**Background**

Plants that run pumps, fans and compressors replace their drive motors like for like, often overnight. They need a foot-mounted three-phase induction motor of 45 kW that drops onto an existing base and coupling. It is a middle-priced product: buyers compare prices, but a stopped pump costs more than the motor.

**Goals**

- 45 kW continuously in air at 40 °C, just under 3,000 rpm, in either direction.
- Supply of 50 Hz, 400 V in delta or 690 V in star, started direct on line.
- Starting torque at least 1.3 times rated torque.
- Full-load efficiency of 94.0 % (IE3).
- Bearing life of at least 40,000 hours with a belt pull of 3,000 N at the middle of the shaft end.
- Greasing without dismantling, no more often than every 4,000 hours.
- Supply cables can enter from either side.

**Constraints**

- 4,000 motors a year.
- Mounting to IEC 60072, size 225S/M: axis 225 mm high (+0/−0.5); foot holes 18.5 mm on 356 mm across and 286 and 311 mm along, the first 149 mm behind the shaft shoulder.
- Shaft end 55 m6 × 110 mm, with a 16 mm key and an M20 centre thread.
- Two M50 × 1.5 cable entries, delivered closed.
- IP55, in damp and dusty rooms and outdoors. A 12 mm test finger, 80 mm long, must not reach the cooling parts that move.
- At most 950 mm long and 510 mm wide, to suit existing bays.
- At most 430 kg, for the usual 500 kg hoist.
- The maker has machining, press, winding, welding and assembly shops. Its suppliers cover castings in iron and light metals, forgings, extrusions, plastic and rubber parts, sheet metal, coatings and standard parts.

The designer's answer:

## What 45 kW just under 3,000 rpm asks

On 50 Hz this speed means two poles. I expect 2,965 rpm, so rated torque is 45,000 / (2π × 2,965 / 60) = 145 N m. I estimate a breakdown torque of 590 N m, and the fits and the key must carry it.

The belt pull acts 118.5 mm ahead of the drive bearing's middle, and the bearings stand 500 mm apart. The drive bearing takes 3,000 × 618.5 / 500 = 3,710 N. Half of a 70 kg rotor brings that to about 4,050 N.

## Where the room goes

| Choice | Taken | Alternative | Why it loses |
|---|---|---|---|
| Cooling | fan on the shaft, straight blades | fan with its own motor | the grille ends 748 mm behind the shoulder; the length limit leaves 92 mm behind it for that motor, which also needs a supply |
| Terminal box | on top | on the side | the width limit leaves 52 mm beyond the box seat, less than one M50 entry needs |
| Frame fins | four banks of parallel fins | radial fins | neighbouring fins point different ways, so no straight pull frees them |
| Bearings | drive end held, fan end floats | both held | a shaft 50 K warmer than the frame grows 500 × 0.000012 × 50 = 0.3 mm and would load the balls |
| Box joint | sloping 20° | level | the entry face reaches 112 mm up; a level joint above it buries the terminals behind four tall walls |

Iron brings the motor to 390 kg, inside the 430 kg limit. So weight does not call for an aluminium frame, whose large die 4,000 a year would hardly repay.

## Getting the field through the iron

The stator core is 368 mm outside, 210 mm in the bore and 210 mm long, with 36 slots. Each slot holds 22 conductors in two paths, which gives 66 turns a phase. With a winding factor of 0.87, the flux per pole is 400 / (4.44 × 50 × 66 × 0.87) = 0.031 Wb. Half of it passes through a yoke 49.6 mm deep: 0.0155 / (0.0496 × 0.210) = 1.5 T.

The rotor has 28 closed slots, skewed by 10°. That is one stator slot pitch, so the pull of the slots evens out along the core. The air gap is 1.1 mm. Taking the shaft as 82 mm throughout, the belt pull bends it by about 0.012 mm between the bearings, so the gap stays even.

The cage is cast in A356, which fills thick rings well by gravity but conducts less than pure aluminium. The bars are therefore large, 266 mm² each. This costs some efficiency, and the motor misses its target.

## Carrying the torque out

- **Rotor on shaft:** shrunk with 0.09 mm on 85 mm. Tolerances may take half. With 140 mm of iron inside the bars, the rest presses with 210,000 × 0.045 / 85 × (1 − (85 / 140)²) / 2 = 35 MPa. At a friction of 0.1 that holds 0.1 × 35 × π × 85² × 210 / 2 = 8,300 N m. The core would have to run 0.045 / (85 × 0.000012) = 44 K hotter than the shaft to come loose; whether a heavy start does that must be worked out.
- **Stator in frame:** shrunk with 0.19 mm on 368 mm. The 12 mm shell is stretched to about 110,000 × 0.19 / 368 = 57 MPa. A core 50 K warmer than the shell adds 110,000 × 50 × 0.000012 = 66 MPa. Grey iron of grade 200 breaks at about 200 MPa, so the grade must be fixed and the notch at the box opening calculated, with the largest fit. Half the fit presses with 28 × 12 / 184 = 1.8 MPa and holds 0.1 × 1.8 × π × 368² × 210 / 2 = 8,000 N m.
- **Drive key:** 16 × 10 × 100 mm, 4 mm proud, with 84 mm of straight flank. At 590 N m it presses with 590,000 / 27.5 / (4 × 84) = 64 MPa; C45 yields at about 300 MPa.

The shaft steps up from 55 mm through a seal neck to 70 mm, which leads to 6314 bearings. Two caps hold the drive bearing with 0.2 mm of play. At the fan end a wave washer loads the outer ring, and the inner cap stands 1.2 mm clear of it.

## Moving the heat out in either direction

The fan is 280 mm across, with seven straight blades that work alike both ways. Its cover turns the air forward along fins that reach up to 32 mm out from the shell, at a pitch of 19 mm. They taper from about 7 to 4 mm, so they leave the mould. The grille's closed rim overlaps the blade tips.

## Keeping water out and earth connected

V-rings turn with the shaft and seal against the outer cap and the rear shield. Under the box and lid lie 3 mm sponge gaskets. Iron lands round the bolts stop the joint at 2 mm, so the squeeze does not depend on the fitter, and they carry earth across iron on iron. Two drain plugs let condensate out.

The box bolts sit on a 152 mm square. The box can face either side by half a turn; the leads rule out quarter turns.

Each bearing has a nipple above and a relief valve below. The gun reaches the rear nipple through a hole in the fan cover.

## What 4,000 a year does to the pieces

| Pieces | Material | Process | What it asks of the shape |
|---|---|---|---|
| Frame | cast iron | sand cast with cores; bored and milled | 3 mm of stock, filleted fin roots |
| Shields, caps, fan cover, box, lid | cast iron | sand cast, machined | 2° draft; spigot and bearing bore in one chucking |
| Stator and rotor cores | electrical steel M400-50A | stamped from 0.5 mm strip, stacked | one section |
| Cage | aluminium A356 | cast through the rotor core | drafted rings and blades |
| Winding | copper | wound, inserted, laced, varnished | slot mouths wider than the wire |
| Phase bands | insulation winding (glass tape) | wound between the coil layers | plain rings |
| Liners, separators | polyester film | die cut; liners formed hot | one section |
| Wedges | G10 laminate | sawn from bevelled strip | one section |
| Shaft | steel C45 | turned, milled, ground | steps that fall toward both ends |
| Fan on its hub | PP on 11SMnPb30 | moulded round the turned hub | even walls; a groove that locks |
| Entry plugs | PA6-GF30 | injection moulded | hollow body |
| Terminal board | BMC | compression moulded | pockets along the pull |
| Links; earth clamps | brass C260; steel DC01 | stamped | flat blanks, simple bends |
| Gaskets; lead grommet | foam; silicone | die cut | webs of 3 mm or more |
| Nameplate | stainless steel 304 | laser cut | stock sheet |

Bearings, V-rings, O-rings, keys, circlips, the wave washer, lifting eyes, grease fittings, drain plugs and fasteners are bought.

## Order of assembly

1. Line the slots, wind, wedge and varnish. Shrink the stator into the warm frame and lead the cables up.
2. Cast the cage, grind the core's bore and shrink it on the shaft. Grind the outside between centres and balance.
3. Add inner caps, bearings and circlips. Pass the rotor through the bore, then fit shields, outer cap and V-rings.
4. Fit the grease fittings, then fan and cover.
5. Fit grommet, box, terminal board, links and the box's earth clamp, then lid, plugs and the frame's earth clamp.
6. Add drains, eyes, nameplate and drive key. Test the insulation and the no-load current.

## Check against the brief

| Target | Value | Verdict |
|---|---|---|
| 45 kW continuous at 40 °C | winding temperature not yet known | to be tested |
| Either direction; 400 or 690 V | straight blades; six studs, three links | met |
| Starting torque 1.3 × rated (188 N m), direct on line | about 240 N m, estimated for the A356 cage, which must change | to be tested |
| Efficiency 94.0 % | 45 / (45 + 3.3) = 93.2 %, on estimated losses | missed |
| Bearing life 40,000 h | (104 / 4.05)³ × 10⁶ / (2,965 × 60) = 95,000 h at the drive end; the rear carries less | met |
| Greasing interval 4,000 h | about 4,500 h, estimated; nothing is removed | to be tested |
| Cables from either side | box turns by half a turn | met |
| Feet, shaft end, entries | as the standards; axis drawn at 225 mm, its upper limit, so the frame's drawing must still call for +0/−0.5 | sizes met, axis height open |
| IP55, damp and outdoors | V-rings, gaskets and O-rings; sealant on the spigots; paint on the castings | to be tested |
| Test finger | grille slots under 8 mm; the air outlet and the grease hole are wider, but the fan lies 105 mm behind the one and more than 80 mm from the other | met |
| 950 × 510 mm | 858 × 456 mm | met |
| 430 kg | 390 kg | met |
| Middle price | pieces and labour still to be priced | not costed |

The weakest point is efficiency: where IE3 is compulsory, this motor cannot be sold until the losses fall. The A356 cage loses only about 45 × 35 / 3,000 = 0.5 kW and the total must fall by 3.3 − (45 / 0.94 − 45) = 0.43 kW, so cage, core steel and winding must all change before release. None of these changes is in the model yet: it still has the A356 cage, the M400-50A cores and the winding described above. The price will rise. Whether the three together save enough must still be worked out, and so must starting torque, since a cage that conducts better starts more weakly. Film and G10 are comfortable to about 130 °C, so the heat test also decides whether the slot insulation stays. The fan's tips run at 43 m/s, and its noise has not been estimated; that sum is still owed.

design.py (build123d, millimetres) builds the pieces and their assembly, and ends with product, the parts list, where each made piece names the folder of its shop programs. Its other words: bodies: what moves as one, the first standing still; joins: how the copies of a body hold; joints: a tree, each at 0 in the pose drawn; flexible: thin and springy; order: each copy with the way it comes from, and how far; show: about six seconds of the product at work; in_place: wound, tied or threaded where it sits; yearly: how many are made in a year; spec: the ratings, loads, sizes and flows of such a product; harnesses: wires and cables with their ends, holds and runs, cut to length. Part 1 of 2:

FILE: design.py
"""Three-phase cage induction motor, IEC 225S/M on feet: 45 kW, two poles, 400 V delta, 50 Hz, IP55."""
from math import copysign, cos, hypot, radians, sin, sqrt, tan

from build123d import *


# Mounting to IEC 60072, 225S/M. Places along the motor count from the shaft's shoulder.
HEIGHT = 225
FOOT_SPAN, FOOT_HOLE, FOOT_HOLES_X = 356, 18.5, (-149, -435, -460)
END_D, END_LENGTH, END_THREAD, END_TAP_DEPTH, END_SINK = 55.02, 110, 20, 42, 26  # 55 m6; DIN 332 centre thread under a smaller cone
STOCK, DRAFT = 3, 2  # on castings

# Frame
FRONT, REAR = -88, -538
SHELL_R, FIN_R, FIN_PITCH, FIN_ROOT, FIN_TIP = 196, 228, 19, 7.5, 4
LUG_SQUARE, LUG_LENGTH, BOLT_R, REAR_BOLT_R = 330, 35, 208, 203
FOOT_X, FOOT_LENGTH, FOOT_IN, FOOT_OUT, FOOT_HIGH = -305, 390, 140, 218, 33
PAD_R, EYE_PAD_R, EYE_THREAD, EYES_X = 219, 229, 20, (-184, -456)
EYE_SHANK, EYE_TAP_DEPTH, EYE_SEAT = 30, 34, 42
PLATE_X, PLATE_LENGTH, PLATE_WIDTH, PLATE_T = -320, 144, 50, 0.61
RIVET_D, RIVET_SPAN = 2.5, 134
SEAT_X, SEAT_Z, SEAT_LENGTH, SEAT_WIDTH = -217, 230, 180, 198
EARTH_Y, EARTH_Z = -218, -127
EARTH_PAD, EARTH_TAP_DEPTH, EARTH_SEAT = (24, 26), 26, 38  # the clamp's legs straddle the pad, also over a 25 mm2 conductor
CORED_R, SPIGOT_R, SPIGOT_DEPTH, THROAT = 181, 188, 7, (132, 146, 24)
REBATE, REBATE_DEPTH, GROMMET_T = (144, 158, 38), 4, 6  # the lead grommet's seat round the throat
DRAINS_X, DRAIN_D, DRAIN_Z = (FRONT - 20, REAR + 20), 8, -194

# Active parts
CORE_X, CORE_LENGTH, STATOR_R, BORE_R, AIR_GAP = -435, 210, 184, 105, 1.1
STATOR_FIT, ROTOR_FIT = 0.19, 0.09  # twice the tolerances of seat and core
SLOTS, SLOT_FROM, SLOT_CENTRE, SLOT_R, SLOT_MOUTH = 36, 107, 128, 6.5, 3.6
LINER_T, CUFF, WEDGE_T, COIL_END, COIL_R = 0.35, 6, 3, 88, 160
SEPARATOR_R, PHASE_BAND, COIL_FROM = 122, (269, 272, 60), CUFF + 4
BARS, SKEW, RING_WIDTH, RING_IN, RING_OUT, RING_BLADES, ROTOR_BORE = 28, 10, 28, 62, 103.5, 7, 85
CORE_FRONT, WEDGE_TOP = CORE_X + CORE_LENGTH, SLOT_FROM + WEDGE_T
LEDGE_X, LEDGE_R = CORE_FRONT + 8, 10  # the shell's end in the throat is rounded for the leads

# Bearings, seals and circlips as (bore, outside, width); keys to DIN 6885 as (width, height, length, depth in the shaft)
BEARING, DRIVE_BEARING_X, REAR_BEARING_X, WAVE_GAP = (70, 150, 35), FRONT + 7, REAR - 8, 3  # 6314 C3; the rear one floats
V_RING, SEAL_RECESS_R, NECK_D = (65, 75, 7), 42.5, 68  # VA-65, backed by the flank of its groove in the shaft's neck
BEARING_CLIP, FAN_CLIP = (67, 80, 2.5), (37.5, 47, 1.75)  # DIN 471
DRIVE_KEY, FAN_KEY = (16, 10, 100, 6), (12, 8, 28, 5)
BEARING_FIT, KEY_FIT, SLIP_FIT, SPIGOT_FIT, END_PLAY, CAP_GAP = 0.02, 0.02, 0.04, 0.1, 0.2, 0.3
HOUSING_R, PASSAGE_R = (BEARING[1] + BEARING_FIT) / 2, NECK_D / 2 + CAP_GAP  # housings H7

# Shields and caps; heights count from the joint face
DISH_TOP, LUG_TOP, HUB_TOP, HUB_R, SHIELD_FIN_PITCH = 37, 22, 58, 99, 20
NIPPLE_R, NIPPLE_Z, GUN_ROOM = 118, 48, 9
CAP_R, CAP_TOP, CAP_FACE, CAP_SEAT, CAP_BOLT_R = 95, 15, 10, 7.5, 86
CAP_SPIGOT_R, OUTER_SPIGOT = BEARING[1] / 2 - 0.05, FRONT + HUB_TOP - DRIVE_BEARING_X - BEARING[2]
INNER_SPIGOT, INNER_CAP_T, SHOULDER_D = DRIVE_BEARING_X - FRONT - END_PLAY, 14, 82
EAR_R, EAR_TOP, REAR_HUB_TOP, REAR_CHAMBER = 231, 36, 66, 58
SEAL_FACE, REAR_FLOOR = CAP_TOP - V_RING[2], REAR - REAR_BEARING_X + BEARING[2] + WAVE_GAP
NIPPLE_THREAD, VALVE_THREAD, GREASE_TAP_DEPTH, WAY_D, PIPE_LENGTH = 10, 8, 8.5, 8, 90  # M10 x 1 and M8 x 1

# Fan and cover
FAN_X, FAN_R, FAN_HIGH, FAN_WALL, BLADES = -645, 140, 80, 3.5, 7
FAN_BORE, FAN_HUB, FAN_HUB_R, FAN_BOSS, HUB_GROOVE = 40, 34, 29, 30, (27.5, 5)
FAN_KEYWAY, HUB_PROUD = (FAN_BORE / 2 + 3.3, FAN_KEY[0] + KEY_FIT), (FAN_HUB - FAN_BOSS) / 2  # DIN 6885 hub depth and JS9 width
COVER_X, COVER_LENGTH, COVER_WALL, COVER_SEAT, COVER_BOLT_X = -542, 206, 5, 236, -560
COVER_PAD_R, COVER_PAD_DEPTH, COVER_PAD_ARC, COVER_CUTTER = EAR_R + 0.25, 34, 3.2, 14.287
COVER_TAP_DEPTH, GUN_HOLE = 15.3, 20
GRILLE_SLOT, GRILLE_RINGS = 7, range(27, 120, 15)  # the closed rim overlaps the blades' tips

# Terminal box, about the middle of its seat
GASKET_T, GASKET_GAP, BOX_WALL, BOX_SHIFT, BOX_NEAR, SLOPE = 3, 2, 7, -23, -122, 20
JOINT = Location((BOX_SHIFT, 9, 77), (-SLOPE, 0, 0))
RIM, LID_RIM, LID_BOLTS = (266, 294, 14), 11, (240, 268)
LID_TAP_DEPTH, LID_DRILL_DEPTH = 17, 34
LID_FIELD, LID_SUNK = Location((0, -6, 66), (SLOPE, 0, 0)), 5
ENTRY_D, ENTRY_PITCH, ENTRY_Z, ENTRY_SPAN = 50, 1.5, 66, 110  # EN 60423 M50 x 1.5
ENTRY_FACE, ENTRY_PAD, ENTRY_PAD_TOP = BOX_NEAR - 1.5, 208, 112
PLUG_FLATS, PLUG_HEAD, PLUG_LENGTH = 58, 6, 13
ENTRY_WALL, PLUG_CORD, PLUG_GROOVE = 13, 2, (55.4, 1.5)
SEAT_LAND, LID_LAND, LAND_STOCK = 20, 16, GASKET_GAP + STOCK  # bare iron lands round the bolts
BOX_BOLTS, FLOOR_Z, PEDESTAL_Z, BOX_EARTH = 152, 9, 30, (-110, -54, 42)
STUD_PITCH, BOARD_HIGH, BOARD_T, BOARD_SCREWS, STUD_SEAT, LEAD_Y = 42, 24, 10, 142, 16, 58
LINK_T, LINK_WIDTH, LINK_HOLE, LUG_T, LEAD_HOLE, LEAD_SLIT = 1.9, 22, 10.5, 1, 7, 3
CLAMP_T, CLAMP_WIDTH, CLAMP_LENGTH, CLAMP_LEG, CLAMP_HOLE, CLAMP_BEND = 1.9, 31, 26, 9, 11, 1

# Fasteners by thread: ISO 4017 (across flats, head), ISO 7089 (bore, outside, thickness), ISO 4032 and 4035 M10
HEXAGONS = {8: (13, 5.3), 10: (16, 6.4), 12: (18, 7.5)}
WASHERS = {8: (8.4, 16, 1.6), 10: (10.5, 20, 2), 12: (13, 24, 2.5)}
NUT_HIGH, THIN_NUT_HIGH = 8.4, 5
CAP_WASHER = (8.2, 14, 1)  # DIN 7603
SPRING_WASHER = (10.5, 20, 0.5)  # DIN 137, drawn flat

# Each step of the shaft from the drive end: diameter
SHAFT_TAIL, CENTRE_DEPTH, BEARING_SEAT = FAN_X - FAN_HUB - 8, 9, 43
SHAFT_STEPS = [(END_D, 0), (62, -4), (NECK_D, DRIVE_BEARING_X + BEARING_SEAT), (BEARING[0] + BEARING_FIT, DRIVE_BEARING_X),
               (SHOULDER_D, CORE_FRONT + 2), (ROTOR_BORE + ROTOR_FIT, CORE_X), (94, CORE_X - 15), (SHOULDER_D, REAR_BEARING_X),
               (BEARING[0] + BEARING_FIT, REAR_BEARING_X - BEARING_SEAT), (NECK_D, FAN_X), (FAN_BORE - SLIP_FIT, SHAFT_TAIL)]
# Grooves for V-rings and circlips: diameter, rear flank, width
GROOVES = [(V_RING[0], FRONT + HUB_TOP + SEAL_FACE, V_RING[2]), (BEARING_CLIP[0], DRIVE_BEARING_X + BEARING[2], 2.65),
           (BEARING_CLIP[0], REAR_BEARING_X - BEARING[2] - 2.65, 2.65), (V_RING[0], REAR - REAR_HUB_TOP - V_RING[2], V_RING[2]),
           (FAN_CLIP[0], FAN_X - FAN_HUB - 1.85, 1.85)]
# Keyways: the middle of the floor, and the key
KEYWAYS = [(Location((END_D / 2 - DRIVE_KEY[3], 0, END_LENGTH / 2), (0, 90, 0)), DRIVE_KEY),
           (Location((FAN_BORE / 2 - FAN_KEY[3], 0, FAN_X - FAN_HUB / 2), (0, 90, 0)), FAN_KEY)]

UP = (Align.CENTER, Align.CENTER, Align.MIN)
DOWN = (Align.CENTER, Align.CENTER, Align.MAX)


def outline(*points):
    """A polygon; a third number rounds that corner."""
    with BuildSketch() as shape:
        Polygon(*[point[:2] for point in points], align=None)
        for u, v, radius in (point for point in points if len(point) == 3):
            fillet(shape.vertices().sort_by_distance((u, v, 0))[0], radius)
    return shape.sketch


def turned(*points, mode=Mode.ADD):
    """Revolves an outline of (radius, height) about Z."""
    revolve(Plane.XZ * outline(*points), Axis.Z, mode=mode)


def drilled(*sets):
    """Sinks sets of holes, each given as (places, diameter, depth)."""
    add([place * Cylinder(d / 2, depth, align=DOWN, mode=Mode.PRIVATE) for places, d, depth in sets for place in places], mode=Mode.SUBTRACT)


def spotfaces(places, d, above=6):
    return [place * Pos(0, 0, above) for place in places], d, above


def diagonals(radius, z):
    return [Pos(0, 0, z) * place for place in PolarLocations(radius, 4, 45).local_locations]


def radials(radius, z):
    return [place * Rot(0, 90, 0) for place in diagonals(radius, z)]


def corners(length, width, z=0):
    return [Pos(x * length / 2, y * width / 2, z) for x, y in ((1, 1), (-1, 1), (-1, -1), (1, -1))]


def pad(x, side, radius=PAD_R):
    """A place on the frame's slanted pads; side -1 is the nameplate's."""
    return Rot(-45 * side, 0, 0) * Pos(x, 0, radius)


def forward(x):
    """On the axis, with Z toward the drive end and Y up."""
    return Plane.YZ.offset(x).location


def backward(x):
    return forward(x) * Rot(0, 180, 0)


# Seats on the frame
LUGS = [end * place for end, r in ((forward(FRONT), BOLT_R), (backward(REAR), REAR_BOLT_R)) for place in diagonals(r, 0)]
FOOT_HOLES = [Pos(x, side * FOOT_SPAN / 2, FOOT_HIGH - HEIGHT) for side in (-1, 1) for x in FOOT_HOLES_X]
EYE_PADS = [pad(x, side, EYE_PAD_R) for x in EYES_X for side in (-1, 1)]
RIVETS = [pad(PLATE_X + side * RIVET_SPAN / 2, -1) for side in (-1, 1)]
SEAT_HOLES = [Pos(SEAT_X, 0, SEAT_Z) * place for place in corners(BOX_BOLTS, BOX_BOLTS)]
FRAME_EARTH = Location((FOOT_X, EARTH_Y, EARTH_Z), (90, 0, 0))
DRAINS = [Location((x, 0, DRAIN_Z), (180, 0, 0)) for x in DRAINS_X]
# The stator's seat from the fan end: spigot recess, lead-in, fit and shoulder
RECESS = [(SPIGOT_R + 1, 0), (SPIGOT_R, 1), (SPIGOT_R, SPIGOT_DEPTH + 1)]
FRONT_BORE = [(r, FRONT - depth) for r, depth in RECESS]
FRAME_BORE = [*[(r, REAR + depth) for r, depth in RECESS], (STATOR_R + 0.5, REAR + SPIGOT_DEPTH + 1),
              (STATOR_R + 0.5, CORE_X - 4), (STATOR_R, CORE_X - 2), (STATOR_R, CORE_FRONT)]
# At each end grease runs from the port to the inner cap, through the bearing, and out by a relief valve under the hub
DRIVE_PORT, REAR_PORT = (Location((0, r, NIPPLE_Z), (-90, 0, 0)) for r in (NIPPLE_R, HUB_R))
DRIVE_RELIEF, REAR_RELIEF = (Location((0, -r, z), (90, 0, 0)) for r, z in ((HUB_R + 0.8, NIPPLE_Z), (HUB_R, REAR_CHAMBER - 6)))
GREASE_WAY, DRIVE_DEPTHS, REAR_DEPTHS = Location((0, CAP_BOLT_R, 0), (180, 0, 0)), (37, 28), (13, 40)  # of port and relief
GUN_PORT = Location((0, 215, NIPPLE_Z + COVER_X - REAR), (-90, 0, 0))  # in the fan cover, over the rear nipple
# Seats in the box
ENTRIES = [Location((BOX_SHIFT + side * ENTRY_SPAN / 2, ENTRY_FACE, ENTRY_Z), (90, 0, 0)) for side in (-1, 1)]
PEDESTALS = [Pos(side * BOARD_SCREWS / 2, 0, PEDESTAL_Z) for side in (-1, 1)]
EARTH_PEDESTAL = Pos(*BOX_EARTH)
STUDS = {name: (STUD_PITCH * (k % 3 - 1), STUD_PITCH * (k // 3 - 0.5)) for k, name in enumerate(("U1", "V1", "W1", "W2", "U2", "V2"))}
LEADS = [(x, copysign(LEAD_Y, y)) for x, y in STUDS.values()]


def foot():
    sole, top, half = -HEIGHT - STOCK, FOOT_HIGH - HEIGHT, FOOT_LENGTH / 2
    leg = [(112, -140), (FOOT_IN, sole), (FOOT_IN + 20, sole)]
    with BuildPart() as part:
        pillar = outline((135, top - 3), (FOOT_OUT - 0.5, top - 3), (200, -5 * FIN_PITCH), (135, -5 * FIN_PITCH))
        extrude(Plane.YZ.offset(-72) * pillar, 144)
        fillet([edge for edge in part.edges() if edge.center().Y > 200 and abs(edge.center().X) > 1], 20)
        extrude(Plane.XY.offset(sole) * outline((-half, FOOT_IN), (half, FOOT_IN), (half, FOOT_OUT, 26), (-half, FOOT_OUT, 26)), top - sole)
        extrude(Plane.YZ.offset(-half) * outline(*leg, (FOOT_IN + 20, top), (141, top, 5), (139, -125)), FOOT_LENGTH)
        for x in (-half, half - 12):  # end webs
            extrude(Plane.YZ.offset(x) * outline(*leg, (168, top), (151, -157)), 12)
        with BuildSketch(Plane.XY.offset(sole)), Locations((0, 175)):  # the pillar is hollow, with a window
            RectangleRounded(116, 50, 12)
        extrude(amount=86, taper=DRAFT, mode=Mode.SUBTRACT)
        with BuildSketch(Plane.XZ.offset(-FOOT_OUT)), Locations((0, -164)):
            RectangleRounded(74, 38, 17)
        extrude(amount=30, mode=Mode.SUBTRACT)
        with BuildSketch(Plane.XZ.offset(-FOOT_OUT)), Locations((0, -HEIGHT - 692)):  # the sole is arched between its two pads
            Circle(700)
            Rectangle(160, 1500, mode=Mode.INTERSECT)
        extrude(amount=100, mode=Mode.SUBTRACT)
    return part.part


def finned_shell():
    """Four banks of straight fins, each drawn its own way."""
    fins = []
    for turn, rows in ((0, range(-5, 8)), (90, range(-7, 1)), (270, range(6))):
        for v in (row * FIN_PITCH for row in rows):
            root, tip = sqrt(SHELL_R**2 - v**2) - 5, sqrt(FIN_R**2 - v**2) + 3
            fins.append(Rot(0, 0, turn) * outline((root, v - FIN_ROOT / 2), (tip, v - FIN_TIP / 2), (tip, v + FIN_TIP / 2), (root, v + FIN_ROOT / 2)))
    with BuildPart() as shell:
        with BuildSketch(Plane.YZ.offset(REAR + 4)) as section:
            Circle(SHELL_R)
            add(fins)
            add(outline((0, 10 - HEIGHT), (240, 10 - HEIGHT), (240, 240), (0, 240)), mode=Mode.INTERSECT)
            fillet([v for v in section.vertices() if abs(hypot(v.X, v.Y) - SHELL_R) < 0.01], 2.5)
        extrude(amount=FRONT - REAR - 8)
        tips = outline((REAR, 0), (FRONT, 0), (FRONT, -214), (FRONT - 65, -FIN_R), (REAR + 60, -FIN_R), (REAR, -212))
        revolve(tips, Axis.X, mode=Mode.INTERSECT)
        with BuildPart(mode=Mode.SUBTRACT):  # breaks in the fins: water runs off; pads, sensors and drains find room
            with Locations(pad(0, 1)):
                Box(1200, 84, 30, align=UP)
            with Locations((SEAT_X - SEAT_LENGTH / 2, 0, 200)):
                Box(48, 11 * FIN_PITCH, 100)
            with Locations((-228, 6 * FIN_PITCH, 200)):
                Box(24, FIN_PITCH - 2, 100)
            with Locations((FRONT, 0, 0), (REAR, 0, 0)):
                Box(76, 500, FIN_PITCH)
                Box(76, FIN_PITCH, 250, align=DOWN)
            Cylinder(SHELL_R + 5, 1200, rotation=(0, 90, 0), mode=Mode.SUBTRACT)
        mirror(about=Plane.XZ)
    return shell.part


def frame_room():
    """The cored bore, and the leads' way from the coil end up to the box"""
    with BuildPart() as room:
        with BuildSketch(Plane.XY.offset(SEAT_Z + STOCK)), Locations((SEAT_X, 0)):
            RectangleRounded(*THROAT)
        extrude(amount=-80)
        revolve(outline((CORE_X, 0), (LEDGE_X, 0), (LEDGE_X, SHELL_R, LEDGE_R), (CORE_X, SHELL_R)), Axis.X, mode=Mode.SUBTRACT)
        with Locations(forward(REAR - STOCK)):
            Cylinder(CORED_R, FRONT - REAR + 2 * STOCK, align=UP)
    return room.part


def frame_casting():
    with BuildPart() as frame:
        for x in (FRONT - LUG_LENGTH, REAR - STOCK):
            with BuildSketch(Plane.YZ.offset(x)) as lugs:
                Rectangle(LUG_SQUARE, LUG_SQUARE)
                chamfer(lugs.vertices(), 13)
                Circle(SHELL_R + 1)
        extrude(amount=LUG_LENGTH + STOCK)
        with Locations(*[place * Pos(0, 0, 1.6) for place in EYE_PADS]):
            Box(46, 54, 42, align=DOWN)
        with Locations(pad(PLATE_X, -1)):
            Box(PLATE_LENGTH + 4, 58, 30, align=DOWN)
        with BuildSketch(Plane.XY.offset(SEAT_Z + STOCK)), Locations((SEAT_X, 0)):
            RectangleRounded(SEAT_LENGTH, SEAT_WIDTH, 6)
        extrude(amount=-75)
        with BuildSketch(Plane.YZ.offset(FRONT - 2)), Locations((0, 195)):  # block ahead of the seat
            RectangleRounded(128, 50, 5)
        extrude(amount=-40)
        with Locations(Pos(FOOT_X, 0, 0), Location((FOOT_X, 0, 0), (0, 0, 180))):
            add(foot())
        with BuildSketch(FRAME_EARTH * Pos(0, 0, STOCK)):
            RectangleRounded(*EARTH_PAD, 2)
        extrude(amount=-21, taper=1)
        with BuildPart():
            add(finned_shell())
            with Locations((FRONT, 0, 205)):
                Box(100, 7 * FIN_PITCH, 30, align=UP, mode=Mode.SUBTRACT)
        add(frame_room(), mode=Mode.SUBTRACT)
    return frame.part


def make_frame():
    with BuildPart() as frame:
        add(frame_casting())
        with Locations(((FRONT + REAR) / 2, 0, -HEIGHT)):
            Box(FRONT - REAR, 500, HEIGHT + SEAT_Z, align=UP, mode=Mode.INTERSECT)
        for bore in (FRAME_BORE, FRONT_BORE):
            revolve(outline((bore[0][1], 0), *[(x, r) for r, x in bore], (bore[-1][1], 0)), Axis.X, mode=Mode.SUBTRACT)
        with BuildSketch(Pos(SEAT_X, 0, SEAT_Z)):
            RectangleRounded(*REBATE)
        extrude(amount=-REBATE_DEPTH, mode=Mode.SUBTRACT)
        drilled((LUGS, 12, LUG_LENGTH), (FOOT_HOLES, FOOT_HOLE, FOOT_HIGH),
                spotfaces(EYE_PADS, EYE_SEAT), (EYE_PADS, EYE_THREAD, EYE_TAP_DEPTH), (RIVETS, RIVET_D, 8), (SEAT_HOLES, 10, 22),
                spotfaces([FRAME_EARTH], EARTH_SEAT), ([FRAME_EARTH], 10, EARTH_TAP_DEPTH), spotfaces(DRAINS, 16, 10), (DRAINS, DRAIN_D, 18))
    return frame.part


def spigot_stock():
    turned((0, -STOCK), (SPIGOT_R + STOCK, -STOCK), (SPIGOT_R + 2, -SPIGOT_DEPTH - STOCK), (0, -SPIGOT_DEPTH - STOCK))


SPIGOT = [(SPIGOT_R - SPIGOT_FIT / 2 - 1, -SPIGOT_DEPTH), (SPIGOT_R - SPIGOT_FIT / 2, 1 - SPIGOT_DEPTH), (SPIGOT_R - SPIGOT_FIT / 2, 0)]


def spigot_cut():
    """Faces a shield's flange and hub, and turns its spigot."""
    turned((0, -20), (0, 0), (150, 0), (150, -SPIGOT_DEPTH), *SPIGOT, (240, 0), (240, -20), mode=Mode.SUBTRACT)


HOUSING_MOUTH, HUB_MOUTH = [(HOUSING_R + 1, 0), (HOUSING_R, 1)], [(HOUSING_R, HUB_TOP - 1.5), (HOUSING_R + 0.7, HUB_TOP)]


def grease_holes(port, relief, port_depth, relief_depth):
    drilled(([port], NIPPLE_THREAD, GREASE_TAP_DEPTH), ([port], NIPPLE_THREAD - 1, port_depth), ([GREASE_WAY], WAY_D, NIPPLE_Z),
            ([relief], VALVE_THREAD, GREASE_TAP_DEPTH), ([relief], VALVE_THREAD - 1, relief_depth))


def drive_shield_casting():
    top = HUB_TOP + STOCK
    rows = [SHIELD_FIN_PITCH * (row - 4.5) for row in range(10)]
    with BuildPart() as bank:
        for v in rows:  # each fin falls from the hub to a toe on one circle
            toe = sqrt(150**2 - v**2)
            with BuildSketch(Plane.XZ.offset(-v - 4)):
                add(outline((toe - 56, 30), (toe, 30), (toe - 14, 49, 25), (toe - 56, HUB_TOP - 0.5)))
        extrude(amount=8)
        with BuildSketch(Plane.XY.offset(DISH_TOP - 4)):
            add([outline((abs(v) + 6, v - 3), (170, v - 3), (170, v + 3), (abs(v) + 6, v + 3)) for v in rows])
        extrude(amount=26, taper=DRAFT, mode=Mode.INTERSECT)
    fins = [place * fin for place in PolarLocations(0, 4) for fin in bank.solids()]
    with BuildPart() as shield:
        with BuildSketch(Plane.XY.offset(-STOCK)):
            RectangleRounded(LUG_SQUARE, LUG_SQUARE, 20)
        extrude(amount=LUG_TOP + STOCK + 2, taper=DRAFT)
        turned((0, -STOCK), (SHELL_R + 1, -STOCK), (SHELL_R - 1, DISH_TOP - 1, 14), (HUB_R + 1, DISH_TOP + 1, 4), (HUB_R, top), (0, top))
        spigot_stock()
        with BuildSketch(Plane.XY.offset(DISH_TOP - 4)), Locations((0, NIPPLE_R - 14)):  # grease boss
            RectangleRounded(25, 28, 3)
        extrude(amount=24, taper=DRAFT)
        with BuildSketch(Plane.XY.offset(-STOCK)), Locations((0, 168)):  # rib at the top, under the grease gun's way
            RectangleRounded(19, 56, 5)
        extrude(amount=STOCK + NIPPLE_Z - GUN_ROOM, taper=DRAFT)
        with BuildSketch(Plane.XY.offset(-STOCK)), PolarLocations(190, 2, 27, 126, endpoint=True):  # sensor pads
            RectangleRounded(22, 22, 3)
        extrude(amount=33, taper=DRAFT)
        turned((0, -12), (178, -12), (176, DISH_TOP - 11, 10), (HUB_R, DISH_TOP - 9, 6), (HUB_R - 2, -STOCK), (72, -STOCK), (70, top), (0, top),
               mode=Mode.SUBTRACT)
        add([fin for fin in fins if abs(fin.center().X) > SHIELD_FIN_PITCH or fin.center().Y < 0])
    return shield.part


def make_drive_shield():
    with BuildPart() as shield:
        add(drive_shield_casting())
        spigot_cut()
        turned((0, 0), *HOUSING_MOUTH, *HUB_MOUTH, (HUB_R + 5, HUB_TOP), (HUB_R + 5, 70), (0, 70), mode=Mode.SUBTRACT)
        drilled(spotfaces(diagonals(BOLT_R, LUG_TOP), 32, DISH_TOP), (diagonals(BOLT_R, LUG_TOP), 13.5, LUG_TOP),
                (diagonals(CAP_BOLT_R, HUB_TOP), 9, HUB_TOP))
        grease_holes(DRIVE_PORT, DRIVE_RELIEF, *DRIVE_DEPTHS)
    return shield.part


def rear_shield_casting():
    """A plain dish with four ears that also carry the fan cover"""
    top = REAR_HUB_TOP + STOCK
    with BuildPart() as shield:
        with BuildSketch(Plane.XY.offset(-STOCK)), PolarLocations(0, 4, 45):
            add(outline((170, -26), (EAR_R + STOCK, -15, 4), (EAR_R + STOCK, 15, 4), (170, 26)))
        extrude(amount=EAR_TOP + 2 * STOCK, taper=DRAFT)
        turned((0, -STOCK), (SHELL_R + 1, -STOCK), (SHELL_R - 1, 32, 22), (HUB_R + STOCK + 0.5, 34, 4), (HUB_R + STOCK - 0.5, top), (0, top))
        spigot_stock()
        turned((0, -12), (178, -12), (176, 22, 12), (HUB_R, 24, 6), (HUB_R - 2, -STOCK), (72, -STOCK), (70.5, REAR_FLOOR - STOCK, 3),
               (65, REAR_FLOOR - STOCK), (64, REAR_CHAMBER, 4), (31.5, REAR_CHAMBER), (31, top), (0, top), mode=Mode.SUBTRACT)
    return shield.part


REAR_BORE = [*HOUSING_MOUTH, (HOUSING_R, REAR_FLOOR), (62, REAR_FLOOR)]
REAR_HUB = [(HUB_R, REAR_HUB_TOP), (HUB_R, EAR_TOP + STOCK)]
EAR_LEAD_IN = [(EAR_R - 3, EAR_TOP), (EAR_R, EAR_TOP - 6)]  # for the fan cover


def make_rear_shield():
    with BuildPart() as shield:
        add(rear_shield_casting())
        spigot_cut()
        turned((0, 0), *REAR_BORE, (PASSAGE_R, REAR_FLOOR), (PASSAGE_R, REAR_HUB_TOP), *REAR_HUB, (150, EAR_TOP + STOCK), (150, EAR_TOP),
               *EAR_LEAD_IN, (EAR_R, 0), (240, 0), (240, 80), (0, 80), mode=Mode.SUBTRACT)
        drilled((diagonals(REAR_BOLT_R, EAR_TOP), 13, EAR_TOP), (radials(EAR_R, REAR - COVER_BOLT_X), 10, COVER_TAP_DEPTH),
                (diagonals(CAP_BOLT_R, REAR_HUB_TOP), 9, REAR_HUB_TOP))
        grease_holes(REAR_PORT, REAR_RELIEF, *REAR_DEPTHS)
    return shield.part


def outer_cap_casting():
    low, top = -OUTER_SPIGOT - STOCK, CAP_TOP + STOCK
    with BuildPart() as cap:
        with BuildSketch():  # ribs to three sides, a plain pad below
            with GridLocations(0, 15, 1, 5):
                Rectangle(2 * CAP_R, 5.5)
            with Locations((0, CAP_R / 2)), GridLocations(15, 0, 5, 1):
                Rectangle(5.5, CAP_R)
            with Locations((0, -CAP_R / 2)):
                Rectangle(50, CAP_R)
            Rectangle(72, 72, mode=Mode.SUBTRACT)
        extrude(amount=CAP_TOP, taper=DRAFT)
        turned((0, 0), (CAP_R - 2, 0), (CAP_R - 3, CAP_FACE), (50, CAP_TOP - 0.5), (0, CAP_TOP - 0.5), mode=Mode.INTERSECT)
        turned((0, low), (77.5, low), (78.5, -STOCK, 2), (CAP_R + STOCK, -STOCK), (CAP_R + 2, CAP_FACE - 1), (54, CAP_FACE, 3), (52, top), (0, top))
        turned((0, low), (66, low), (64, 2, 4), (31.5, 2), (31, top), (0, top), mode=Mode.SUBTRACT)
        extrude(Plane.XZ * outline((-8, low), (8, low), (6, -STOCK - 3), (-6, -STOCK - 3)), CAP_R, mode=Mode.SUBTRACT)  # grease outlet
    return cap.part


SEAL_RECESS = [(SEAL_RECESS_R, CAP_TOP), (SEAL_RECESS_R, SEAL_FACE), (PASSAGE_R, SEAL_FACE)]


def make_outer_cap():
    with BuildPart() as cap:
        add(outer_cap_casting())
        turned((PASSAGE_R, -OUTER_SPIGOT), (CAP_SPIGOT_R, -OUTER_SPIGOT), (CAP_SPIGOT_R, 0), (CAP_R, 0), (CAP_R, CAP_TOP), *SEAL_RECESS, mode=Mode.INTERSECT)
        drilled(spotfaces(diagonals(CAP_BOLT_R, CAP_SEAT), 20), (diagonals(CAP_BOLT_R, CAP_SEAT), 9, CAP_SEAT))
    return cap.part


def inner_cap_casting():
    low, top = -INNER_SPIGOT - STOCK, INNER_CAP_T
    with BuildPart() as cap:
        turned((66, low), (77.5, low), (78, -STOCK, 2), (CAP_R + 4, -STOCK), (CAP_R + 3, top, 3), (70, top), (64, top - 3),
               (38.5, top - 3), (39, 3), (65, 3, 4))
        with BuildSketch(Plane.XY.offset(low)), PolarLocations(73, 4):  # one inlet meets the grease way, however the cap is bolted
            RectangleRounded(38, 14, 5)
        extrude(amount=4.5 - low, taper=DRAFT, mode=Mode.SUBTRACT)
    return cap.part


def make_inner_cap():
    """Keeps a bearing's grease from the winding, and at the drive end holds its outer ring"""
    bore = SHOULDER_D / 2 + CAP_GAP
    with BuildPart() as cap:
        add(inner_cap_casting())
        turned((bore, -INNER_SPIGOT), (CAP_SPIGOT_R, -INNER_SPIGOT), (CAP_SPIGOT_R, 0), (110, 0), (110, 20), (bore, 20), mode=Mode.INTERSECT)
        drilled((diagonals(CAP_BOLT_R, INNER_CAP_T), 8, INNER_CAP_T))
    return cap.part


def hood(inset):
    """The fan cover's outer body, or the room in it."""
    with BuildPart() as bulge:
        for z, r in ((0, COVER_SEAT + 2.5), (42 - inset, COVER_SEAT + 0.5), (78 - inset, 174)):
            crest, half = r - inset, 21 - inset / 2
            with BuildSketch(Plane.XY.offset(z)):
                add(outline((r - 50, inset - 56), (crest, -half, 10 - inset), (crest, half, 10 - inset), (r - 50, 56 - inset)))
        loft(ruled=True)
    with BuildPart() as body:
        with BuildSketch(Plane.XZ):
            add(outline((-20, -25), (221, -25), (209, 52, 30), (169, 84, 40), (163, COVER_LENGTH, 22), (-20, COVER_LENGTH)))
            if inset:
                offset(amount=-inset)
            Rectangle(300, 300, align=Align.MIN, mode=Mode.INTERSECT)
        revolve(axis=Axis.Z)
        with PolarLocations(0, 4, 45):
            add(bulge.part)
    return body.part


def fan_cover_casting():
    low, high, half = COVER_LENGTH - COVER_WALL - 1, COVER_LENGTH + 1, GRILLE_SLOT / 2
    with BuildPart() as cover:
        add(hood(0))
        add(hood(COVER_WALL), mode=Mode.SUBTRACT)
        with BuildSketch(Plane.XY.offset(40)), PolarLocations(EAR_R, 4, 45):  # pads that sit on the shield's ears
            Rectangle(8, 24)
        extrude(amount=-40, taper=1.2)
        with BuildPart(mode=Mode.SUBTRACT):  # grille
            revolve([Plane.XZ * outline((r - half - 0.4, low), (r + half + 0.4, low), (r + half, high), (r - half, high)).face() for r in GRILLE_RINGS])
            spoke = extrude(Plane.YZ * outline((-4, low - 1), (4, low - 1), (4.5, high + 1), (-4.5, high + 1)), 150, mode=Mode.PRIVATE)
            with PolarLocations(0, 8):
                add(spoke, mode=Mode.SUBTRACT)
    return cover.part


def make_fan_cover():
    seats = radials(COVER_SEAT, COVER_X - COVER_BOLT_X)
    path = Edge.make_circle(COVER_PAD_R - COVER_CUTTER / 2, start_angle=-COVER_PAD_ARC, end_angle=COVER_PAD_ARC)
    with BuildPart() as cover:
        add(fan_cover_casting())
        with BuildSketch(), PolarLocations(0, 4, 45):
            SlotArc(path, COVER_CUTTER)
        extrude(amount=COVER_PAD_DEPTH, mode=Mode.SUBTRACT)
        drilled(spotfaces(seats, 24), (seats, 11, 12), ([GUN_PORT], GUN_HOLE, 25))
    return cover.part


FAN_BACK = [(FAN_HUB_R + 3.8, FAN_BOSS - FAN_WALL - 0.5), (40, FAN_BOSS - FAN_WALL - 0.5), (FAN_R - 12, 0)]


def hub_body():
    groove_r, width = HUB_GROOVE
    with BuildPart() as body:
        Cylinder(FAN_HUB_R, FAN_HUB, align=UP)
        add(Pos(0, 0, (FAN_HUB - width) / 2) * make_ring(2 * groove_r, 3 * FAN_HUB_R, width), mode=Mode.SUBTRACT)
    return body.part


def make_fan_hub():
    """A keyed steel bush; its knurl and groove lock it in the fan"""
    with BuildPart() as hub:
        add(hub_body())
        with BuildSketch():
            Circle(FAN_BORE / 2)
            Rectangle(*FAN_KEYWAY, align=(Align.MIN, Align.CENTER))
        extrude(amount=FAN_HUB, mode=Mode.SUBTRACT)
    return hub.part


def make_fan():
    """Straight blades on a cone, for either direction of rotation"""
    with BuildPart() as fan:
        with BuildSketch(), PolarLocations((FAN_R + 40) / 2, BLADES):
            Rectangle(FAN_R - 40, FAN_WALL + 0.2)
        extrude(amount=FAN_HIGH, taper=0.6)
        turned((42, FAN_BOSS - 3), (FAN_R - 12, 1), (FAN_R - 1, 1), (FAN_R - 6, FAN_HIGH - 1, 15), (75, FAN_HIGH - 1, 15), mode=Mode.INTERSECT)
        turned((0, 0), (FAN_HUB_R + 3.4, 0), *FAN_BACK, (FAN_R, 0), (FAN_R, 2.8), (FAN_R - 11, FAN_WALL), (40, FAN_BOSS), (0, FAN_BOSS))
        add(Pos(0, 0, -HUB_PROUD) * hub_body(), mode=Mode.SUBTRACT)
    return fan.part


def shaft_profile():
    """Radius and place of each corner from the drive end; every step has a lead-in."""
    points, start, radii = [], END_LENGTH, [0, *[d / 2 for d, _ in SHAFT_STEPS], 0]
    for before, r, after, (_, end) in zip(radii, radii[1:], radii[2:], SHAFT_STEPS):
        points += [(r - 0.5, start), (r, start - 1)] if r > before else [(r, start)]
        points += [(r, end + 1), (r - 0.5, end)] if r > after else [(r, end)]
        start = end
    return points


def make_shaft():
    r, floor = END_THREAD / 2, END_LENGTH - END_TAP_DEPTH
    sink = (END_SINK / 2 - r) / tan(radians(30))
    with BuildPart() as shaft:
        turned((0, floor), (r, floor), (r, END_LENGTH - sink), (END_SINK / 2, END_LENGTH), *shaft_profile(),
               (CENTRE_DEPTH * tan(radians(30)), SHAFT_TAIL), (0, SHAFT_TAIL + CENTRE_DEPTH))
        add([Pos(0, 0, z) * make_ring(d, d + 10, width) for d, z, width in GROOVES], mode=Mode.SUBTRACT)
        add([place * make_key((key[0] - KEY_FIT, *key[1:])) for place, key in KEYWAYS], mode=Mode.SUBTRACT)  # P9
    return shaft.part


def slot_half(at, inset=LINER_T):
    """Half the slot's width at a radius."""
    lean = radians(180 / SLOTS)
    return (SLOT_R - inset) / cos(lean) - (SLOT_CENTRE - at) * tan(lean)


def slot(start, inset=0):
    """A stator slot between parallel teeth, from the radius start outward"""
    lean, r, half = radians(180 / SLOTS), SLOT_R - inset, slot_half(start, inset)
    u, v = SLOT_CENTRE - r * sin(lean), r * cos(lean)
    with BuildSketch() as shape:
        with BuildLine():
            Polyline((u, v), (start, half), (start, -half), (u, -v))
            ThreePointArc((u, -v), (SLOT_CENTRE + r, 0), (u, v))
        make_face()
    return shape.sketch


def make_stator_core():
    with BuildSketch() as punch:
        add(slot(SLOT_FROM))
        with Locations((BORE_R, 0)):
            Rectangle(10, SLOT_MOUTH)
    with BuildPart() as core:
        with BuildSketch():
            Circle(STATOR_R + STATOR_FIT / 2)
            Circle(BORE_R, mode=Mode.SUBTRACT)
            with PolarLocations(0, SLOTS):
                add(punch.sketch, mode=Mode.SUBTRACT)
        extrude(amount=CORE_LENGTH)
    return core.part


def make_slot_liner():
    with BuildPart() as liner:
        with BuildSketch():
            add(slot(SLOT_FROM))
            add(slot(BORE_R, LINER_T), mode=Mode.SUBTRACT)
        extrude(amount=CORE_LENGTH + 2 * CUFF)
    return liner.part


WEDGE = [(r, side * slot_half(r)) for r, side in ((SLOT_FROM, -1), (WEDGE_TOP, -1), (WEDGE_TOP, 1), (SLOT_FROM, 1))]


def make_slot_wedge():
    """Its bevelled edges press the liner's legs to the teeth and close the insulation"""
    with BuildPart() as wedge:
        extrude(outline(*WEDGE), CORE_LENGTH + 2 * CUFF)
    return wedge.part


def make_slot_separator():
    """Parts the two coil sides in a slot; drawn without its turned-up edges"""
    with BuildPart() as separator:
        Box(LINER_T, 2 * slot_half(SEPARATOR_R), CORE_LENGTH + 2 * CUFF, align=(Align.MIN, Align.CENTER, Align.MIN))
    return separator.part


def make_winding():
    """The room that the three phases fill, with their laced ends"""
    base, inner = -COIL_FROM, WEDGE_TOP + 0.5
    with BuildPart() as winding:
        turned((inner, base), (SLOT_CENTRE + SLOT_R + 3, base), (COIL_R, base - 22, 20), (COIL_R, -COIL_END, 18), (inner + 8, -COIL_END, 18))
        add(Pos(0, 0, -COIL_FROM - PHASE_BAND[2]) * make_ring(*PHASE_BAND), mode=Mode.SUBTRACT)
        mirror(about=Plane.XY.offset(CORE_LENGTH / 2))
        with BuildSketch(Plane.XY.offset(base - 1)), PolarLocations(0, SLOTS):
            add(slot(WEDGE_TOP, LINER_T))
            with Locations((SEPARATOR_R + LINER_T / 2, 0)):
                Rectangle(LINER_T, 2 * SLOT_R, mode=Mode.SUBTRACT)
        extrude(amount=CORE_LENGTH - 2 * base + 2)
    return winding.part


def bars():
    """The rotor's closed, skewed slots"""
    with BuildSketch() as section:
        with BuildLine():
            ThreePointArc((97, -5.5), (102.5, 0), (97, 5.5))
            Line((97, 5.5), (73, 3))
            ThreePointArc((73, 3), (70, 0), (73, -3))
            Line((73, -3), (97, -5.5))
        make_face()
    with BuildPart() as bar:
        loft([Location((0, 0, share * CORE_LENGTH), (0, 0, share * SKEW)) * section.face() for share in (0, 0.5, 1)])
    return [Rot(0, 0, 360 / BARS * k) * bar.solid() for k in range(BARS)]


def make_rotor_core():
    with BuildPart() as core:
        add(make_ring(ROTOR_BORE, 2 * (BORE_R - AIR_GAP), CORE_LENGTH))
        add(bars(), mode=Mode.SUBTRACT)
    return core.part


def end_ring():
    """The cage's upper ring, with blades that stir the air and take the balance weights"""
    middle, top = (RING_IN + RING_OUT) / 2, CORE_LENGTH + RING_WIDTH
    with BuildPart() as ring:
        turned((RING_IN, CORE_LENGTH), (RING_OUT, CORE_LENGTH), (RING_OUT - 1.5, top, 2), (RING_IN + 1.5, top, 2))
        with BuildSketch(Plane.XY.offset(top)), PolarLocations(middle, RING_BLADES):
            Rectangle(30, 7)
        extrude(amount=28, taper=3)
    return ring.part


def make_cage():
    with BuildPart() as cage:
        add(end_ring())
        mirror(about=Plane.XY.offset(CORE_LENGTH / 2))
        add(bars())
    return cage.part


def box_mouth(inset):
    """Length, width and corner radius of the box's wall at the joint."""
    return 252 - 2 * inset, 2 * (JOINT.position.Y - BOX_NEAR - inset) / cos(radians(SLOPE)), 36 - inset


def tub(inset):
    """The terminal box's outer body, or the room in it."""
    with BuildPart() as body:
        with BuildSketch(Plane.XY.offset(4 + inset)), Locations((BOX_SHIFT, 0)):
            RectangleRounded(244 - 2 * inset, -2 * (BOX_NEAR + inset), 18 - inset)
        with BuildSketch(JOINT):
            RectangleRounded(*box_mouth(inset))
        loft()
        fillet(body.faces().sort_by(Axis.Z)[0].edges(), 4 if inset else 7)
    return body.part


def terminal_box_casting():
    """Drawn square to its joint, so that all on its floor leans by more than the slope."""
    lean = SLOPE + 3
    with BuildPart() as box:
        add(tub(0))
        with BuildSketch(JOINT * Pos(0, 0, STOCK)):
            RectangleRounded(*RIM)
        extrude(amount=-STOCK - 7, taper=DRAFT)
        with Locations(JOINT), Locations(*corners(*LID_BOLTS)):
            Cone(9, 11, 14, align=DOWN)
        for side in (-1, 1):  # ribs run down the corners from the upper bolts
            with BuildSketch(JOINT * Pos(side * 117, -122, -5)):
                RectangleRounded(14, 36, 5)
            with BuildSketch(Pos(BOX_SHIFT + side * 115, -110, 22)):
                RectangleRounded(6, 10, 2)
            loft()
        with BuildSketch(Plane.XZ.offset(STOCK - ENTRY_FACE)), Locations((BOX_SHIFT, 12)):  # raised face for the glands
            add(outline((-ENTRY_PAD / 2, 0, 8), (ENTRY_PAD / 2, 0, 8), (ENTRY_PAD / 2 + 2, 109), (-ENTRY_PAD / 2 - 2, 109)))
        extrude(amount=-9)
        with BuildSketch(Plane.XY.offset(5)):
            RectangleRounded(SEAT_LENGTH + 4, SEAT_WIDTH + 4, 8)
        extrude(amount=-5 - LAND_STOCK, taper=lean)
        add(tub(BOX_WALL), mode=Mode.SUBTRACT)
        with BuildSketch(JOINT):
            RectangleRounded(*box_mouth(BOX_WALL))
        extrude(amount=STOCK, mode=Mode.SUBTRACT)
        with Locations(*ENTRIES), Locations((0, 0, -5)):  # bosses lengthen the entries' threads
            Cone(31, 36, ENTRY_WALL - 5, align=DOWN)
        with Locations(*PEDESTALS), Locations((0, 0, STOCK)):
            Cone(9.5 + 24 * tan(radians(lean)), 9.5, 24, align=DOWN)
        with BuildSketch(EARTH_PEDESTAL * Pos(0, 0, STOCK)):
            RectangleRounded(*EARTH_PAD, 2)
        with BuildSketch(EARTH_PEDESTAL * Pos(0, -8, FLOOR_Z - BOX_EARTH[2])):
            RectangleRounded(EARTH_PAD[0] + 2, EARTH_PAD[1] + 16, 2)
        loft()
        with BuildSketch(*[Location((0, y, 5), (-SLOPE, 0, 0)) * Pos(0, 0, 15) for y in (-LEAD_Y, LEAD_Y)]):  # lead slots
            RectangleRounded(116, 28, 10)
        extrude(amount=-32, taper=DRAFT, mode=Mode.SUBTRACT)
    return box.part


def gasket_face(bolts, land):
    """Cuts the underside back for its gasket. The lands bear iron on iron: they set the squeeze and carry the earth across"""
    with BuildPart(mode=Mode.PRIVATE) as cut:
        Box(400, 400, LAND_STOCK, align=DOWN)
        with Locations(*bolts):
            Cylinder(land / 2, GASKET_GAP, align=DOWN, mode=Mode.SUBTRACT)
    add(cut.part, mode=Mode.SUBTRACT)


def make_terminal_box():
    bolts, lid_bolts = corners(BOX_BOLTS, BOX_BOLTS, FLOOR_Z), [JOINT * place for place in corners(*LID_BOLTS)]
    with BuildPart() as box:
        add(terminal_box_casting())
        split(bisect_by=Plane(JOINT), keep=Keep.BOTTOM)
        gasket_face(corners(BOX_BOLTS, BOX_BOLTS), SEAT_LAND)
        with Locations((BOX_SHIFT, ENTRY_FACE - STOCK, 0)):
            Box(ENTRY_PAD + 8, 2 * STOCK, ENTRY_PAD_TOP, align=UP, mode=Mode.SUBTRACT)
        drilled((lid_bolts, 8, LID_TAP_DEPTH), (lid_bolts, 6.8, LID_DRILL_DEPTH), spotfaces(bolts, 24), (bolts, 11, FLOOR_Z + GASKET_GAP),
                spotfaces(PEDESTALS, 24), (PEDESTALS, 8, 17), spotfaces([EARTH_PEDESTAL], EARTH_SEAT), ([EARTH_PEDESTAL], 10, EARTH_TAP_DEPTH),
                (ENTRIES, ENTRY_D, ENTRY_WALL + 1))
    return box.part


def dome(inset):
    """The lid's crown over its joint face, or the room in it."""
    with BuildPart() as body:
        with BuildSketch(Plane.YZ):
            add(outline((-146, -30), (146, -30), (98, 104, 58), (-40, 59, 400), (-143, 21, 19)))
            if inset:
                offset(amount=-inset)
        extrude(amount=126 - inset, both=True)
        draft(body.faces().filter_by(Axis.X), Plane.XY, DRAFT)
        sides = body.faces().sort_by(Axis.X)
        fillet([edge for edge in sides[0].edges() + sides[-1].edges() if edge.center().Z > -20], 18 - inset)
        for place, r in zip(corners(*LID_BOLTS, -LAND_STOCK - 1), (14, 14, 27, 27)):  # room for the bolts
            with Locations(place):
                Cone(r + inset, r + inset + 8, 100, align=UP, mode=Mode.SUBTRACT)
        split(bisect_by=Plane.XY.offset(-LAND_STOCK))
    return body.part


def lid_casting():
    with BuildPart() as lid:
        with BuildSketch(Plane.XY.offset(-LAND_STOCK)):
            RectangleRounded(*RIM)
        extrude(amount=LAND_STOCK + LID_RIM + 1.5, taper=DRAFT)
        add(dome(0))
        with BuildSketch(LID_FIELD):  # sunk between two shoulders
            Rectangle(170, 340)
        extrude(amount=12, taper=-45, mode=Mode.SUBTRACT)
        with BuildSketch(LID_FIELD):  # raised panel
            RectangleRounded(132, 90, 6)
        extrude(amount=3.5, taper=SLOPE + 5)
        add(Pos(0, 0, -LID_SUNK) * dome(6), mode=Mode.SUBTRACT)
    return lid.part


def make_lid():
    bolts = corners(*LID_BOLTS, LID_RIM)
    with BuildPart() as lid:
        add(lid_casting())
        gasket_face(corners(*LID_BOLTS), LID_LAND)
        drilled(spotfaces(bolts, 20), (bolts, 9, LID_RIM + GASKET_GAP))
    return lid.part


# Gaskets of self-adhesive sponge, squeezed by a third: outline, window, and the holes round the lands
SEAT_GASKET = (SEAT_LENGTH, SEAT_WIDTH, 6), REBATE, corners(BOX_BOLTS, BOX_BOLTS), SEAT_LAND + 0.5
LID_GASKET = (RIM[0] - 2, RIM[1] - 2, RIM[2] - 1), (238, 264, 34), corners(*LID_BOLTS), LID_LAND + 0.5


def make_gasket(outside, window, lands, hole):
    with BuildPart() as gasket:
        with BuildSketch():
            RectangleRounded(*outside)
            RectangleRounded(*window, mode=Mode.SUBTRACT)
            with Locations(*lands):
                Circle(hole / 2, mode=Mode.SUBTRACT)
        extrude(amount=GASKET_T)
    return gasket.part


def make_lead_grommet():
    """Closes the throat and grips the leads, which go in by the slits with their lugs on"""
    with BuildPart() as grommet:
        with BuildSketch():
            RectangleRounded(*REBATE)
            with Locations(*[Location(at, copysign(90, at[1])) for at in LEADS]):
                Circle(LEAD_HOLE / 2, mode=Mode.SUBTRACT)
                Rectangle(30, LEAD_SLIT, align=(Align.MIN, Align.CENTER), mode=Mode.SUBTRACT)
        extrude(amount=GROMMET_T)
    return grommet.part


def make_entry_plug():
    r = ENTRY_D / 2
    with BuildPart() as plug:
        with BuildSketch() as head:
            RegularPolygon(PLUG_FLATS / 2, 6, major_radius=False)
            fillet(head.vertices(), 2)
        extrude(amount=PLUG_HEAD, taper=DRAFT)
        Cylinder(r, PLUG_LENGTH, align=DOWN)
        turned((0, -PLUG_LENGTH), (r - 3, -PLUG_LENGTH), (r - 3.5, PLUG_HEAD - 3.5, 1.5), (0, PLUG_HEAD - 3.5), mode=Mode.SUBTRACT)
        add(make_ring(ENTRY_D, *PLUG_GROOVE), mode=Mode.SUBTRACT)  # the head seats with its O-ring squeezed by a quarter
    return plug.part


def board_holes():
    """For screws and studs; hexagon pockets keep the studs' heads from turning"""
    with BuildPart() as holes:
        with BuildSketch(), Locations(*STUDS.values()):
            RegularPolygon(HEXAGONS[10][0] / 2 + 0.4, 6, major_radius=False)
        extrude(amount=STUD_SEAT, taper=1)
        with Locations(*STUDS.values()):
            Cone(5.6, 5.2, BOARD_HIGH, align=UP)
        with GridLocations(BOARD_SCREWS, 0, 2, 1):
            Cone(4.7, 4.5, BOARD_T, align=UP)
    return holes.part


def make_terminal_board():
    with BuildPart() as board:
        with BuildSketch():
            RectangleRounded(BOARD_SCREWS + 22, STUD_PITCH + 36, 12)
        extrude(amount=BOARD_T, taper=DRAFT)
        with Locations(*STUDS.values()):
            Cone(15, 14, BOARD_HIGH, align=UP)
        with BuildSketch(), GridLocations(STUD_PITCH, 0, 2, 1):  # ribs lengthen the creepage between phases
            Rectangle(5, STUD_PITCH + 30)
        extrude(amount=BOARD_HIGH, taper=1.2)
        add(board_holes(), mode=Mode.SUBTRACT)
    return board.part


def make_link():
    with BuildPart() as link:
        with BuildSketch():
            RectangleRounded(LINK_WIDTH, STUD_PITCH + LINK_WIDTH, 8)
            with GridLocations(0, STUD_PITCH, 1, 2):
                Circle(LINK_HOLE / 2, mode=Mode.SUBTRACT)
        extrude(amount=LINK_T)
    return link.part


def make_earth_clamp():
    out, inner = CLAMP_WIDTH / 2, CLAMP_WIDTH / 2 - CLAMP_T
    section = outline((-out, -CLAMP_LEG), (-inner, -CLAMP_LEG), (-inner, 0, CLAMP_BEND), (inner, 0, CLAMP_BEND), (inner, -CLAMP_LEG),
                      (out, -CLAMP_LEG), (out, CLAMP_T, CLAMP_BEND + CLAMP_T), (-out, CLAMP_T, CLAMP_BEND + CLAMP_T))
    with BuildPart() as clamp:
        extrude(Plane.XZ * section, CLAMP_LENGTH / 2, both=True)
        Hole(CLAMP_HOLE / 2)
    return clamp.part


def make_nameplate():
    with BuildPart() as plate:
        with BuildSketch():
            RectangleRounded(PLATE_LENGTH, PLATE_WIDTH, 2)
            with GridLocations(RIVET_SPAN, 0, 2, 1):
                Circle(RIVET_D / 2 + 0.15, mode=Mode.SUBTRACT)
        extrude(amount=PLATE_T)
    return plate.part


# Standard parts

def make_ring(bore, outside, width):
    with BuildPart() as ring:
        Cylinder(outside / 2, width, align=UP)
        Hole(bore / 2)
    return ring.part


def make_bearing_rings(bore, outside, width):
    """One bought bearing, drawn as the half that turns and the half that stands"""
    between = bore + 0.32 * (outside - bore)
    return make_ring(bore, between, width), make_ring(between + 0.6, outside, width)


def make_v_ring(bore, outside, width):
    r, out = bore / 2 - 0.3, outside / 2  # the body grips the shaft; the lip presses on the face at height 0
    with BuildPart() as seal:
        turned((r, 2), (r + 1.5, 2), (out - 0.5, -0.2), (out, 0.4), (r + 2.5, 3), (out, 3), (out - 1, width), (r, width))
    return seal.part


def make_o_ring(bore, cord):
    with BuildPart() as ring:
        Torus((bore + cord) / 2, cord / 2)
    return ring.part


def make_circlip(bore, outside, width):
    """Drawn without the lugs for the pliers"""
    with BuildPart() as clip:
        add(make_ring(bore, outside, width))
        with Locations((0, outside / 2)):
            Box(6, 20, 10, mode=Mode.SUBTRACT)
    return clip.part

def make_wave_washer():
    """Six waves, 4.7 high when free, press with 400 N; drawn 0.2 into each seat"""
    thick = 0.8
    rise = (WAVE_GAP - thick) / 2
    rims = [Edge.make_spline([Vector(r * cos(radians(a)), r * sin(radians(a)), rise + (rise + 0.2) * cos(radians(6 * a))) for a in range(0, 360, 10)], periodic=True)
            for r in (66.5, 74.5)]
    with BuildPart() as washer:
        add(Solid.extrude(Face.make_surface_from_curves(*rims), (0, 0, thick)))
    return washer.part


def make_key(key):
    width, high, length, _ = key
    with BuildPart() as part:
        with BuildSketch():
            SlotOverall(length, width)
        extrude(amount=high)
    return part.part


def hexagon(flats, high):
    with BuildPart() as part:
        with BuildSketch():
            RegularPolygon(flats / 2, 6, major_radius=False)
        extrude(amount=high)
    return part.part


def make_bolt(d, length):
    with BuildPart() as bolt:
        add(hexagon(*HEXAGONS[d]))
        Cylinder(d / 2, length, align=DOWN)
    return bolt.part


def make_nut(high):
    with BuildPart() as nut:
        add(hexagon(HEXAGONS[10][0], high))
        Hole(5)
    return nut.part


def make_lifting_eye():
    """DIN 580 M20."""
    with BuildPart() as eye:
        with Locations((0, 0, 35)):
            Torus(28, 8, rotation=(90, 0, 0))
        split(bisect_by=Plane.XY.offset(2))
        turned((0, -EYE_SHANK), (EYE_THREAD / 2, -EYE_SHANK), (EYE_THREAD / 2, 0), (20, 0), (20, 6), (12, 14), (0, 14))
    return eye.part


def make_grease_nipple():
    with BuildPart() as nipple:
        add(hexagon(11, 4))
        turned((0, -5.5), (5, -5.5), (5, 2), (2.4, 6), (3.3, 8), (2.2, 10.5), (0, 10.5))
    return nipple.part


def make_grease_pipe():
    with BuildPart() as pipe:
        add(hexagon(13, PIPE_LENGTH))
        Cylinder(NIPPLE_THREAD / 2, 7, align=DOWN)
        Hole(2)
        drilled(([Pos(0, 0, PIPE_LENGTH)], NIPPLE_THREAD, GREASE_TAP_DEPTH))
    return pipe.part


def make_relief_valve():
    with BuildPart() as valve:
        add(hexagon(9, 7))
        turned((0, -5.5), (VALVE_THREAD / 2, -5.5), (VALVE_THREAD / 2, 9, 1), (0, 9))
    return valve.part


def make_drain_plug():
    """It stays in: condensate weeps out round the corner in its head"""
    with BuildPart() as plug:
        turned((0, -9), (DRAIN_D / 2 - 0.3, -9), (DRAIN_D / 2 + 0.5, -7), (DRAIN_D / 2 + 0.5, 0), (7, 0), (7, 4, 2), (0, 4))
        drilled(([Pos(0, 0, 2.5)], 3, 12))
        with Locations((0, 0, 1.5)):
            Box(16, 2.5, 0.8, mode=Mode.SUBTRACT)
    return plug.part


def make_rivet():
    with BuildPart() as rivet:
        turned((0, -6), (RIVET_D / 2 + 0.02, -6), (RIVET_D / 2 + 0.02, 0), (2.3, 0), (2.3, 1.5, 1.3), (0, 1.5))
    return rivet.part


if __name__ == "__main__":
    axis = Pos(0, 0, HEIGHT)
    drive, rear, core = axis * forward(FRONT), axis * backward(REAR), axis * forward(CORE_X)
    cap = drive * Pos(0, 0, HUB_TOP)
    box = axis * Pos(SEAT_X, 0, SEAT_Z + GASKET_GAP)
    lid = box * JOINT * Pos(0, 0, GASKET_GAP)
    board = box * Pos(0, 0, PEDESTAL_Z)
    stuck = Pos(0, 0, -GASKET_T)
